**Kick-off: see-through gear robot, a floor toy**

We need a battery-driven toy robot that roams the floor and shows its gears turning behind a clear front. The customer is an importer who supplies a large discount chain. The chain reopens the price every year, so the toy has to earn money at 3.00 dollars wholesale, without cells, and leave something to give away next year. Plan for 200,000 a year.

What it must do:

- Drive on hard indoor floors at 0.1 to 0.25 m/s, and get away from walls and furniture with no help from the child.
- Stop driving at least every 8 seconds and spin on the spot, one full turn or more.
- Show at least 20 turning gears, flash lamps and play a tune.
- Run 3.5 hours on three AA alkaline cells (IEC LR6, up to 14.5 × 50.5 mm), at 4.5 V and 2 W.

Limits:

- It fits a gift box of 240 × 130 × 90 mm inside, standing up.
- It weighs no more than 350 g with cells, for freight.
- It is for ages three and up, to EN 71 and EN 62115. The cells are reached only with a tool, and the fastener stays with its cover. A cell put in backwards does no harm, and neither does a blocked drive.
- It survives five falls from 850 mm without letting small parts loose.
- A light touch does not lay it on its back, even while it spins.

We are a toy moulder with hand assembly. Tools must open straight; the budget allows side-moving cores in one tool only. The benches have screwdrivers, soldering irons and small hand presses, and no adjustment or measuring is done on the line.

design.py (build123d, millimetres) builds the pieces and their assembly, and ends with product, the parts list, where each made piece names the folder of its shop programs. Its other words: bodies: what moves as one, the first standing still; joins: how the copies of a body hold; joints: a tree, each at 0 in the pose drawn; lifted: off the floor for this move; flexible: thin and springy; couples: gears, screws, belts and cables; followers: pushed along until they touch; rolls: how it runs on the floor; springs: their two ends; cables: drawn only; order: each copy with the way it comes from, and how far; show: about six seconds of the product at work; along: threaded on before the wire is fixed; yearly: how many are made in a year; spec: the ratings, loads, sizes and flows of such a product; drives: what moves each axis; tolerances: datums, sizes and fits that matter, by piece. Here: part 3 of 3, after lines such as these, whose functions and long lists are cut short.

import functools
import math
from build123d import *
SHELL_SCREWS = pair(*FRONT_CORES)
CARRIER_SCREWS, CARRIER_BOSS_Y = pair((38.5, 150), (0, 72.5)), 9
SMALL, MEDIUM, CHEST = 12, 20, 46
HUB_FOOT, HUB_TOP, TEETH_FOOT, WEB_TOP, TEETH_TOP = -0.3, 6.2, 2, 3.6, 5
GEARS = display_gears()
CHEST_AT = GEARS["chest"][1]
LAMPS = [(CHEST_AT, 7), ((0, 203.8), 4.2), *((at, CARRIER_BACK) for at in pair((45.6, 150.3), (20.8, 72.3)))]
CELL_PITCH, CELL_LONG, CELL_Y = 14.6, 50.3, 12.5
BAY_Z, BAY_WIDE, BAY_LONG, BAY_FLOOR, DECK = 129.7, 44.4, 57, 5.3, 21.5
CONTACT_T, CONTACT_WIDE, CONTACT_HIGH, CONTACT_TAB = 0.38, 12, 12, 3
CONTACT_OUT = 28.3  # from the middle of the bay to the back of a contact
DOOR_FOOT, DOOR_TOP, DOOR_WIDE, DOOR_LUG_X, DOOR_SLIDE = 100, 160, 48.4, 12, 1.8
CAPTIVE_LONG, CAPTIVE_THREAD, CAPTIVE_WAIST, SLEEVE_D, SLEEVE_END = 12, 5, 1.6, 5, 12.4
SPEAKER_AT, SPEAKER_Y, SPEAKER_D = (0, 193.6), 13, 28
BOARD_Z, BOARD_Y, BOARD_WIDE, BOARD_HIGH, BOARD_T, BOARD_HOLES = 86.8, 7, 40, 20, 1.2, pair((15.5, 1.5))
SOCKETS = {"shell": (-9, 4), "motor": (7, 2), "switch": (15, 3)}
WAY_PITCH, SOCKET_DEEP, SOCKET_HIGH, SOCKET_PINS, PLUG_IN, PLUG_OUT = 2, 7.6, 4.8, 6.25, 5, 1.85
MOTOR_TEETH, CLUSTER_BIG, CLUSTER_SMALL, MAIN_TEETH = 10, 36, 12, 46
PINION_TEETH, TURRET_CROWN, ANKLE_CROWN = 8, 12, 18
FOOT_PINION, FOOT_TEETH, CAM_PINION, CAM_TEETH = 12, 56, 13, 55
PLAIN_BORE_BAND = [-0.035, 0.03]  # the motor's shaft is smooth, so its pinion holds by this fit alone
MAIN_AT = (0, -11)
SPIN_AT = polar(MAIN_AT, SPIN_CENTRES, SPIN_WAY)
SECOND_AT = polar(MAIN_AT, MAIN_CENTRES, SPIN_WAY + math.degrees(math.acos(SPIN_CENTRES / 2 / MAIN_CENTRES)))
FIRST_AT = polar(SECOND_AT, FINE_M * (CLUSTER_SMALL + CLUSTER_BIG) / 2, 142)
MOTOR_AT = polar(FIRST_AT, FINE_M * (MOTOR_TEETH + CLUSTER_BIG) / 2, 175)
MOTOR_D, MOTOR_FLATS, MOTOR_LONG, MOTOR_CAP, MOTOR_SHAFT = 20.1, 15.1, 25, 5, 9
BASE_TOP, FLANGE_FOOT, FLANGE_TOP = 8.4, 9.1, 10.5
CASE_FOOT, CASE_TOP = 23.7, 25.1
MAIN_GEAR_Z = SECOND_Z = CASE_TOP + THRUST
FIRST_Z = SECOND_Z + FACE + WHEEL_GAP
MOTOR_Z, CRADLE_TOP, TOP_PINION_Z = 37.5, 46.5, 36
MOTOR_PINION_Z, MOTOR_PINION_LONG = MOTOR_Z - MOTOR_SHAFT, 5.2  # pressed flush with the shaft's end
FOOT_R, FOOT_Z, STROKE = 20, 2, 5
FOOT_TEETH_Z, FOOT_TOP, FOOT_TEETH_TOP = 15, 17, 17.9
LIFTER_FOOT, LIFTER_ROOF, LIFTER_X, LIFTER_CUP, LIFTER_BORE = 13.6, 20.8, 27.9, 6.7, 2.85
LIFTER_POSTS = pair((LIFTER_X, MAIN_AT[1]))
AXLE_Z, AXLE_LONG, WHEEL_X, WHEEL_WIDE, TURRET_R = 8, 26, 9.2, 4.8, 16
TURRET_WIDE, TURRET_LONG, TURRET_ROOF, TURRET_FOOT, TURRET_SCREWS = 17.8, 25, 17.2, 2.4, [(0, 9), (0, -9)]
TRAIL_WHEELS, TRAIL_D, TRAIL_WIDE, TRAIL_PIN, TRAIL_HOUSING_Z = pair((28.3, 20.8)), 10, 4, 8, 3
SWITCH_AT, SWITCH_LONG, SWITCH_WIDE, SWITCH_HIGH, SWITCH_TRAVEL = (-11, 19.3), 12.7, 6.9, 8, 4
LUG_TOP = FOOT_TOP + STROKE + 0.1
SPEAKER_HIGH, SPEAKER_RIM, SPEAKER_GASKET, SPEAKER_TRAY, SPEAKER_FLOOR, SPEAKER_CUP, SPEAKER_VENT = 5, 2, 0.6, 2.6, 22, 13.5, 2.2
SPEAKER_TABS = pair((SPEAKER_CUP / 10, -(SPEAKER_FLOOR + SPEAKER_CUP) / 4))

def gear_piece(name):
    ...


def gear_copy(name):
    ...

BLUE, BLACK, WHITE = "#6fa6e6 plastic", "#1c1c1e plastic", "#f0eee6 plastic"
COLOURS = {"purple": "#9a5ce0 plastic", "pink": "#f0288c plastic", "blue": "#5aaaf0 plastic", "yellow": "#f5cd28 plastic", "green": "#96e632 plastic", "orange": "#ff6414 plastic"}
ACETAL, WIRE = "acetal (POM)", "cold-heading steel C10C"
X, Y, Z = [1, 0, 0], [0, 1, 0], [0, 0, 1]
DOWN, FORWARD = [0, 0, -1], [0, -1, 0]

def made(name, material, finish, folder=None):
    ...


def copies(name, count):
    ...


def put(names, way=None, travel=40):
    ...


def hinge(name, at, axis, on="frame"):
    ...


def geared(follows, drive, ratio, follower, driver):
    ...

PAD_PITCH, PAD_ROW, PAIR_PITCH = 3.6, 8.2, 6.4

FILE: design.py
WIRE_PADS = {name: (k - 2.5) * PAIR_PITCH for k, name in enumerate(("right shoulder", "right leg", "chest", "forehead", "left leg", "left shoulder"))}
LANE_Y = 2.9  # the leads run between carrier and cell bay
LOOP_Z = 50  # the back shell's leads hang down to here, so that they are plugged in while the works is held clear


def wire_pad(name, pole):
    return -WIRE_PADS[name] - pole * PAD_PITCH / 2, BOARD_Y, BOARD_Z + PAD_ROW


def plug_way(name, way):
    """Where the lead of that way, counted from 1, leaves its plug."""
    x, ways = SOCKETS[name]
    return -x - (way - (ways + 1) / 2) * WAY_PITCH, BOARD_Y + BOARD_T + SOCKET_HIGH / 2, BOARD_Z - BOARD_HIGH / 2 - PLUG_OUT

def lead(colour, start, leaves, *points, arrives, d=0.8):
    """A lead through points, which leaves its first terminal and arrives at its last in the directions given."""
    path = [Vector(point) for point in (start, *points)]
    ways = [leaves, *(list(((c - b).normalized() + (b - a).normalized()).normalized()) for a, b, c in zip(path, path[1:], path[2:])), arrives]
    return {"d": d, "finish": f"{colour} plastic", "through": [["frame", list(point), way] for point, way in zip(path, ways)]}


def shell_lead(colour, way, over, *points, arrives, d=0.8):
    """From the shell plug down into the service loop, up behind the board, over its edge at x = over, and on through points."""
    x, y, z = start = plug_way("shell", way)
    loop = [(x, y - 0.6, LOOP_Z + 4), (x, y + 2.8, LOOP_Z), (x, y + 6, LOOP_Z + 4), (x, y + 4.8, z + 4)]
    return lead(colour, start, DOWN, *loop, (over, 13.5, 94.5), (over, 8.4, 98.1), (over, 4.6, 98.2), (over, LANE_Y, 99.8), *points, arrives=arrives, d=d)


def leads():
    plus_tab, minus_tab = ((end * CELL_PITCH, LANE_Y, BAY_Z + end * (CONTACT_OUT - CONTACT_T)) for end in (1, -1))
    switch_pin = lambda x: (SWITCH_AT[0] + x, SWITCH_AT[1], BASE_TOP + SWITCH_HIGH + 2.8)
    motor_tab = lambda side: (MOTOR_AT[0] + side * 6.6, MOTOR_AT[1], MOTOR_Z + MOTOR_LONG + 3)
    lane = lambda x, *heights: [(x, LANE_Y, z) for z in heights]
    found = [
        shell_lead("red", 3, 12.5, *lane(12.5, 103, 108, 120, 140), plus_tab, arrives=Z, d=1),
        shell_lead("black", 4, minus_tab[0], minus_tab, arrives=Z, d=1),
        lead("black", plug_way("motor", 1), DOWN, (-5.2, 9.4, 66), (-3.5, 7.5, 57), (0, 10, 53), (-2, 14, 58), (-5.5, 14, 66), (-8.3, 12.6, 68.6), motor_tab(1), arrives=DOWN, d=1),
        lead("red", plug_way("motor", 2), DOWN, (-8.5, 9, 70), (-13, 5.5, 66.8), (-19, 5.5, 68), (-22.6, 9, 69.4), motor_tab(-1), arrives=DOWN, d=1),
    ]
    for way, pin, shift in ((1, 4.7, 0), (2, 0, 1.2)):
        found.append(lead("red", plug_way("switch", way), DOWN, (-17, 15, 69.5 + shift), (-24, 17.3, 67 + shift), (-29.4, 13.5 - shift, 58), (-31, 16.5 - shift, 40), (-28.5, 22.5, 25 + shift), (-18, 25.5, 19.5 + shift),
                          (SWITCH_AT[0] + pin - 1.5, 23.5, 19.5 + shift), switch_pin(pin), arrives=FORWARD, d=1))
    for pole, colour, way in ((-1, "red", 1), (1, "black", 2)):
        speaker_tab = (-pole * SPEAKER_TABS[0][0], SPEAKER_Y - SPEAKER_TRAY - 1.3, SPEAKER_AT[1] + SPEAKER_TABS[0][1])
        found += [
            shell_lead(colour, way, 9 - pole, *lane(9 - pole, 103, 108, 120, 136, 152, 160), (7 - pole, 4.5, 174), speaker_tab, arrives=[0, 0.7, 0.7]),
            lead(colour, wire_pad("forehead", pole), FORWARD, *lane(wire_pad("forehead", pole)[0], 99, 105, 116, 128), *lane(-6 - pole, 140, 152, 160), (-5 - pole, 3.6, 185), (-pole, 4.2, 200), (-pole, 0.8, LAMPS[1][0][1]), arrives=FORWARD),
            lead(colour, wire_pad("chest", pole), FORWARD, *lane(wire_pad("chest", pole)[0], 99, 105, 116, 128), *lane(-pole, 136, 139), (-pole, 1.4, CHEST_AT[1]), (-pole, -2, CHEST_AT[1]), arrives=FORWARD),
        ]
        for hand, side, shoulder, leg in (("right", 1, LAMPS[2][0], LAMPS[4][0]), ("left", -1, LAMPS[3][0], LAMPS[5][0])):
            found += [
                lead(colour, wire_pad(f"{hand} shoulder", pole), FORWARD, *((side * x - pole * 0.6, LANE_Y, z) for x, z in ((17.3, 99), (18, 105), (18.5, 116), (20, 132))), (side * 32, 4, 141 + pole * side * 0.6),
                     (side * 42 - pole, 6.2, 144), (shoulder[0] - pole, 6.8, shoulder[1] - 0.25), arrives=Z),
                lead(colour, wire_pad(f"{hand} leg", pole), FORWARD, (wire_pad(f"{hand} leg", pole)[0], 3.6, 91), (side * 11 - pole, 3.8, 83), (side * 18 - pole * 1.3, 4.8, 76.6), (leg[0] - pole, 6.5, leg[1] + 0.25), arrives=[0, 0.4, -0.9]),
            ]
    return found


MOTOR = "small brushed DC motor 130, 6 V, 12500 rpm"
SWITCH = "slide switch SPDT, 12.7 x 6.9, 4 mm travel, lever 4"
SPEAKER = "small loudspeaker 28 x 5, 8 ohm, 0.5 W"
SPEAKER_PARTS = [f"Speaker {part}-1" for part in ("basket", "cone", "gasket", "terminals")]
BOARD_SOCKETS, PLUGS = ([f"{name.capitalize()} {part}-1" for name in SOCKETS] for part in ("socket", "plug"))
SNAPPED = [gear_copy(name) for name in GEARS if name not in ("ankle", "chest")]
RATIO = CLUSTER_BIG / MOTOR_TEETH * CLUSTER_BIG / CLUSTER_SMALL * MAIN_TEETH / CLUSTER_SMALL  # motor to main shaft, 41 : 1
MOTOR_TORQUE, MOTOR_STALL, MOTOR_RPM, EFFICIENCY = 0.0007, 0.0019, 5400, 0.7  # cells and fuses leave it 4 V running and 3.5 V stalled; lightly loaded it runs 7,200 rpm

product = {
    "name": "Transparent gear robot",
    "yearly": 200000,
    "pieces": {
        **made("Front shell", "ABS", "clear"), **made("Back shell", "ABS", BLUE), **made("Battery door", "ABS", BLUE), **made("Gear carrier", "ABS", BLUE),
        **made("Base", "ABS", BLUE), **made("Toe cover", "ABS", BLUE), **made("Spin foot", "ABS", BLUE),
        **made("Ankle gear", "ABS", COLOURS["orange"]), **made("Chest wheel", "ABS", COLOURS["pink"]),
        **{gear_piece(name): {"folder": "medium_gear" if count == MEDIUM else "small_gear", "material": "ABS", "finish": COLOURS[colour]}
           for name, (_, _, count, _, colour) in GEARS.items() if name not in ("ankle", "chest")},
        **made("Gearbox case", "ABS", BLUE), **made("Gearbox lid", "ABS", BLUE), **made("Turret body", "ABS", BLACK), **made("Turret cap", "ABS", BLACK),
        **made("Motor pinion", ACETAL, WHITE), **made("Cluster gear", ACETAL, WHITE), **made("Main gear", ACETAL, WHITE), **made("Pinion", ACETAL, WHITE),
        **made("Axle pinion", ACETAL, WHITE), **made("Spin pinion", ACETAL, WHITE), **made("Turret crown", ACETAL, WHITE), **made("Cam ring", ACETAL, WHITE), **made("Lifter", ACETAL, WHITE),
        **made("Drive wheel", "PP", BLACK), **made("Tyre", "TPE", "black rubber"), **made("Trailing wheel", "PP", BLACK),
        **made("Main shaft", WIRE, "nickel"), **made("Spin shaft", WIRE, "nickel"), **made("Drive axle", WIRE, "nickel"), **made("Wheel pin", WIRE, "nickel"),
        **made("Lifter spring", "stainless steel 304", "stainless steel"), **made("Cell spring", "spring steel", "nickel"),
        **made("Link contact", "steel DC01", "nickel"), **made("End contact", "steel DC01", "nickel"), **made("Board", "FR4", "green"),
        "Motor can": {"bought": MOTOR, "material": "steel", "finish": "zinc steel", "grams": 16.6},
        "Motor shaft": {"bought": MOTOR, "material": "steel", "finish": "steel", "grams": 0.27},
        "Switch body": {"bought": SWITCH, "material": "zinc steel", "finish": "zinc steel", "grams": 1.54},
        "Switch lever": {"bought": SWITCH, "material": "pom", "finish": "black plastic", "grams": 0.3},
        "Speaker basket": {"bought": SPEAKER, "material": "zinc steel", "finish": "zinc steel", "grams": 5.2},
        "Speaker cone": {"bought": SPEAKER, "material": "paper or polyester film", "finish": "black", "grams": 0.16, "flexible": True},
        "Speaker gasket": {"bought": SPEAKER, "material": "grey board", "finish": "grey", "grams": 0.08},
        "Speaker terminals": {"bought": SPEAKER, "material": "epoxy board with solder pads", "finish": "green", "grams": 0.03},
        **{f"{name.capitalize()} socket": {"bought": f"JST PH socket S{ways}B-PH-K, {ways} ways, side entry, 2 A", "material": "PA6", "finish": WHITE} for name, (_, ways) in SOCKETS.items()},
        **{f"{name.capitalize()} plug": {"bought": f"JST PH plug PHR-{ways} with crimped contacts, 2 A", "material": "PA6", "finish": WHITE} for name, (_, ways) in SOCKETS.items()},
        "Lamp": {"bought": "LED 3", "finish": "clear"},
        "Cell": {"bought": "CELL AA", "grams": 23},
        "Gear pin": {"bought": "ISO2338 2x10"},
        **{f"{name} screw": {"bought": "TAPPING 2.3x8"} for name in ("Shell", "Carrier", "Case", "Toe", "Turret")},
        **{f"{name} screw": {"bought": "TAPPING 2.3x6"} for name in ("Lid", "Board", "Fork")},
        "Door screw": {"bought": "captive pan-head tapping screw 2.3 x 12, thread 5, waist 1.6", "material": "steel", "finish": "zinc steel", "grams": 0.4,
                       "threads": [{"male": True, "d": 2.3, "pitch": -1, "from": [0, 0, CAPTIVE_THREAD - CAPTIVE_LONG], "to": [0, 0, -CAPTIVE_LONG]}]},
        "Ankle screw": {"bought": "washer-head tapping screw 2.3 x 6, head 8", "material": "steel", "finish": "nickel", "grams": 0.5,
                        "threads": [{"male": True, "d": 2.3, "pitch": -1, "from": [0, 0, 0], "to": [0, 0, -6]}]},
    },
    "bodies": {
        "frame": ["Back shell-1"],
        "motor": ["Motor shaft-1", "Motor pinion-1"],
        "first gear": ["Cluster gear-1"],
        "second gear": ["Cluster gear-2"],
        "main shaft": ["Main shaft-1", "Main gear-1", "Pinion-1", "Turret crown-1"],
        "turret": ["Turret body-1", "Turret cap-1", *copies("Turret screw", 2)],
        "wheels": ["Drive axle-1", "Axle pinion-1", *copies("Drive wheel", 2), *copies("Tyre", 2)],
        "right trailing wheel": ["Trailing wheel-1"],
        "left trailing wheel": ["Trailing wheel-2"],
        "spin shaft": ["Spin shaft-1", "Main gear-2", "Spin pinion-1"],
        "cam ring": ["Cam ring-1"],
        "lift": ["Lifter-1"],
        "spin foot": ["Spin foot-1"],
        "switch": ["Switch lever-1"],
        **{f"{name} gear": [gear_copy(name)] for name in GEARS},
    },
    "joins": [
        ["Motor pinion-1", "Motor shaft-1", "press"],
        *([part, "Main shaft-1", "press"] for part in ("Main gear-1", "Pinion-1", "Turret crown-1")),
        *([part, "Spin shaft-1", "press"] for part in ("Main gear-2", "Spin pinion-1")),
        *([part, "Drive axle-1", "press"] for part in ("Axle pinion-1", *copies("Drive wheel", 2))),
        *([tyre, wheel, "press"] for tyre, wheel in zip(copies("Tyre", 2), copies("Drive wheel", 2))),  # stretched over the rim's rib
        *([pin, "Base-1", "press"] for pin in copies("Wheel pin", 2)),
        *([pin, "Gearbox case-1", "press"] for pin in copies("Gear pin", 2)),
        ["Motor can-1", "Gearbox lid-1", "snap"],
        ["Switch body-1", "Base-1", "snap"],
        *([name, "Board-1", "solder"] for name in BOARD_SOCKETS),
        *([name, mate, "press"] for name, mate in zip(PLUGS, BOARD_SOCKETS)),
        *([lamp, "Gear carrier-1", "glue"] for lamp in copies("Lamp", len(LAMPS))),
        *([strip, "Back shell-1", "press"] for strip in copies("Link contact", 2) + copies("End contact", 2)),  # their barbs bite into the grooves
        *([spring, strip, "solder"] for spring, strip in zip(copies("Cell spring", 3), ("End contact-2", "Link contact-1", "Link contact-2"))),
        ["Speaker gasket-1", "Back shell-1", "glue"],
        *([gear, "Gear carrier-1", "snap"] for gear in SNAPPED),
    ],
    "joints": [
        hinge("main shaft", (*MAIN_AT, CASE_TOP), Z),
        hinge("turret", (*MAIN_AT, TURRET_ROOF + 2), Z, on="main shaft"),  # it swivels on the shaft: what the wheels can't roll off turns the turret
        hinge("wheels", (*MAIN_AT, AXLE_Z), X, on="turret"),
        hinge("second gear", (*SECOND_AT, SECOND_Z + 2), Z),
        hinge("first gear", (*FIRST_AT, FIRST_Z + 2), Z),
        hinge("motor", (*MOTOR_AT, MOTOR_Z), Z),
        hinge("spin shaft", (*SPIN_AT, CASE_TOP), Z),
        hinge("cam ring", (*MAIN_AT, LUG_TOP), Z),
        {"name": "lift", "type": "slide", "on": "frame", "moves": "lift", "at": [*MAIN_AT, LIFTER_ROOF], "axis": DOWN, "range": [0, STROKE], "lifted": True},  # no hand lifts the toy: the foot does, by 3
        hinge("spin foot", (*MAIN_AT, FOOT_TEETH_Z), Z, on="lift"),
        *(hinge(f"{hand} trailing wheel", (*at, TRAIL_D / 2), X) for hand, at in zip(("right", "left"), TRAIL_WHEELS)),
        {"name": "switch", "type": "slide", "on": "frame", "moves": "switch", "at": [*SWITCH_AT, BASE_TOP], "axis": X, "range": [0, SWITCH_TRAVEL]},
        *(hinge(f"{name} gear", (x, -TEETH_FOOT, z), Y) for name, (_, (x, z), *_) in GEARS.items()),
    ],
    "couples": [
        geared("wheels", "turret", TURRET_CROWN / PINION_TEETH, "Axle pinion-1", "Turret crown-1"),
        geared("second gear", "main shaft", -MAIN_TEETH / CLUSTER_SMALL, "Cluster gear-2", "Main gear-1"),
        geared("first gear", "second gear", -CLUSTER_BIG / CLUSTER_SMALL, "Cluster gear-1", "Cluster gear-2"),
        geared("motor", "first gear", -CLUSTER_BIG / MOTOR_TEETH, "Motor pinion-1", "Cluster gear-1"),
        geared("spin shaft", "second gear", -CLUSTER_SMALL / MAIN_TEETH, "Main gear-2", "Cluster gear-2"),
        geared("spin foot", "spin shaft", -FOOT_PINION / FOOT_TEETH, "Spin foot-1", "Spin pinion-1"),
        geared("cam ring", "spin shaft", -CAM_PINION / CAM_TEETH, "Cam ring-1", "Spin pinion-1"),
        geared("ankle gear", "main shaft", PINION_TEETH / ANKLE_CROWN, "Ankle gear-1", "Pinion-1"),
        # Belt gear and chest wheel mesh with a driver on each side, of which the left is named
        *(geared(f"{name} gear", f"{driver} gear", -GEARS[driver][2] / count, gear_copy(name), gear_copy(driver)) for name, (driver, _, count, *_) in GEARS.items() if driver),
    ],
    "followers": [{"joint": "lift", "between": ["Spin foot-1", "Cam ring-1"], "toward": -1}],
    "springs": [{"copy": copy, "from": ["frame", [*at, BASE_TOP]], "to": ["lift", [*at, LIFTER_ROOF]]} for copy, at in zip(copies("Lifter spring", 2), LIFTER_POSTS)],
    # The one motor drives the main shaft, which shares its turn between wheels and turret as the floor lets it
    "drives": [{"joint": "main shaft", "by": ["Motor can-1", "Motor shaft-1"], "rated": round(MOTOR_TORQUE * RATIO * EFFICIENCY, 3), "peak": round(MOTOR_STALL * RATIO * EFFICIENCY, 3),
                "speed": round(6 * MOTOR_RPM / RATIO)}],
    "rolls": {"along": FORWARD, "wheels": [["wheels", "Tyre-1", "Tyre-2"], ["right trailing wheel", "Trailing wheel-1"], ["left trailing wheel", "Trailing wheel-2"]], "driven_by": "wheels"},
    # One rail: 4.5 V from three AA cells, 0.4 A running and 0.75 A with the motor stalled, through the shell plug, a guard transistor, a resettable fuse (0.75 A) and the slide switch (3 A, on its own plug), the only stop.
    # The motor takes 0.2 A from it (0.6 A stalled) through a second resettable fuse, which holds 0.25 A and trips at 0.5 A, its plug and two 1 mm leads.
    # The board's chip drives the speaker through a transistor and the shell plug, and the six lamps through a resistor each, by 0.8 mm leads that stay on the carrier with the board.
    "cables": leads(),
    "order": [
        put("Back shell-1"), put(SPEAKER_PARTS, FORWARD, 25),
        {"group": "minus contact", "steps": [put("End contact-2"), put("Cell spring-1", Z, 10)]},
        {"group": "upper link", "steps": [put("Link contact-1"), put("Cell spring-2", DOWN, 10)]},
        {"group": "lower link", "steps": [put("Link contact-2"), put("Cell spring-3", Z, 10)]},
        put("@minus contact", Y, 25), put("@upper link", Y, 25), put("@lower link", Y, 25), put("End contact-1", Y, 25),
        {"group": "main", "steps": [put("Main shaft-1"), put("Main gear-1", DOWN, 25)]},
        {"group": "spin", "steps": [put("Spin shaft-1"), put("Main gear-2", DOWN, 20)]},
        {"group": "motor", "steps": [put(["Motor can-1", "Motor shaft-1"]), put("Motor pinion-1", DOWN, 10)]},
        {"group": "axle", "steps": [
            put("Drive axle-1"), put("Axle pinion-1", X, 15), put("Drive wheel-1", X, 10), put("Drive wheel-2", [-1, 0, 0], 10), put("Tyre-1", X, 10), put("Tyre-2", [-1, 0, 0], 10)]},
        {"group": "base", "steps": [
            put("Base-1"), put(copies("Trailing wheel", 2), Z, 15), put("Wheel pin-1", X, 15), put("Wheel pin-2", [-1, 0, 0], 15), put(["Switch body-1", "Switch lever-1"], Z, 20)]},
        {"group": "board", "steps": [put("Board-1"), put(BOARD_SOCKETS, Y, 10)]},
        {"group": "carrier", "steps": [
            put("Gear carrier-1"), put(copies("Lamp", len(LAMPS)), Y, 20), put("@board", Y, 20), put(copies("Board screw", 2), Y, 20),
            *(put(gear_copy(name), FORWARD, 20) for name in GEARS if name != "chest"), put("Ankle screw-1", FORWARD, 15)]},
        {"group": "works", "steps": [
            put("Gearbox case-1"), put(copies("Gear pin", 2), Z, 15), put("@main", Z, 25), put("@spin", Z, 20),
            put("Cluster gear-2", Z, 15), put("Cluster gear-1", Z, 15), put("Gearbox lid-1", Z, 25), put(copies("Lid screw", 2), Z, 30), put("Pinion-1", Z, 15), put("@motor", Z, 35),
            # The closed gearbox is turned over: each of these drops onto its shaft, tube or post, and the base closes the stack
            put("Turret body-1", DOWN, 25), put("Turret crown-1", DOWN, 20), put("@axle", DOWN, 20), put("Turret cap-1", DOWN, 15), put(copies("Turret screw", 2), DOWN, 15),
            put("Cam ring-1", DOWN, 30), put("Spin pinion-1", DOWN, 25), put("Spin foot-1", DOWN, 30), put("Lifter-1", DOWN, 25), put(copies("Lifter spring", 2), DOWN, 25), put("@base", DOWN, 35),
            put(copies("Case screw", 4), Z, 50), put("Toe cover-1", Z, 40), put(copies("Toe screw", 2), DOWN, 20), put("@carrier", Z, 50), put("Fork screw-1", Y, 25),
            put(PLUGS, DOWN, 6)]},  # the works is held over the back shell, whose leads reach it by their loop
        # The back shell lies face up until the front is on; then all screws go in from behind
        put("@works", FORWARD, 50), put("Chest wheel-1", FORWARD, 20), put("Front shell-1", FORWARD, 60),
        put(copies("Carrier screw", len(CARRIER_SCREWS)), Y, 30), put(copies("Shell screw", len(SHELL_SCREWS)), Y, 40),
        *(put(copy, Y, 25) for copy in copies("Cell", 3)),
        {"put": ["Battery door-1"], "path": [[0, 0, DOOR_SLIDE], [0, 20, 0]]}, put("Door screw-1", Y, 20),  # its thread taps through the tab, then into the shell
    ],
    "show": [
        {"move": {"switch": SWITCH_TRAVEL}, "seconds": 0.3},
        {"light": True, "seconds": 0.2},
        {"move": {"main shaft": -900, "turret": 900}, "seconds": 1.2, "steady": True},
        {"move": {"main shaft": -3420}, "seconds": 3.2, "steady": True},
        {"move": {"main shaft": -4680, "turret": 2160}, "seconds": 1.6, "steady": True},
    ],
    "tolerances": {"Motor pinion": {"features": [{"at": [0, 0, MOTOR_PINION_LONG / 2], "size": PLAIN_BORE_BAND}]}},
    "spec": {"size": [116, 78, 215], "grams": 302, "volts": 4.5, "watts": 2, "run_hours": 3.5},
}
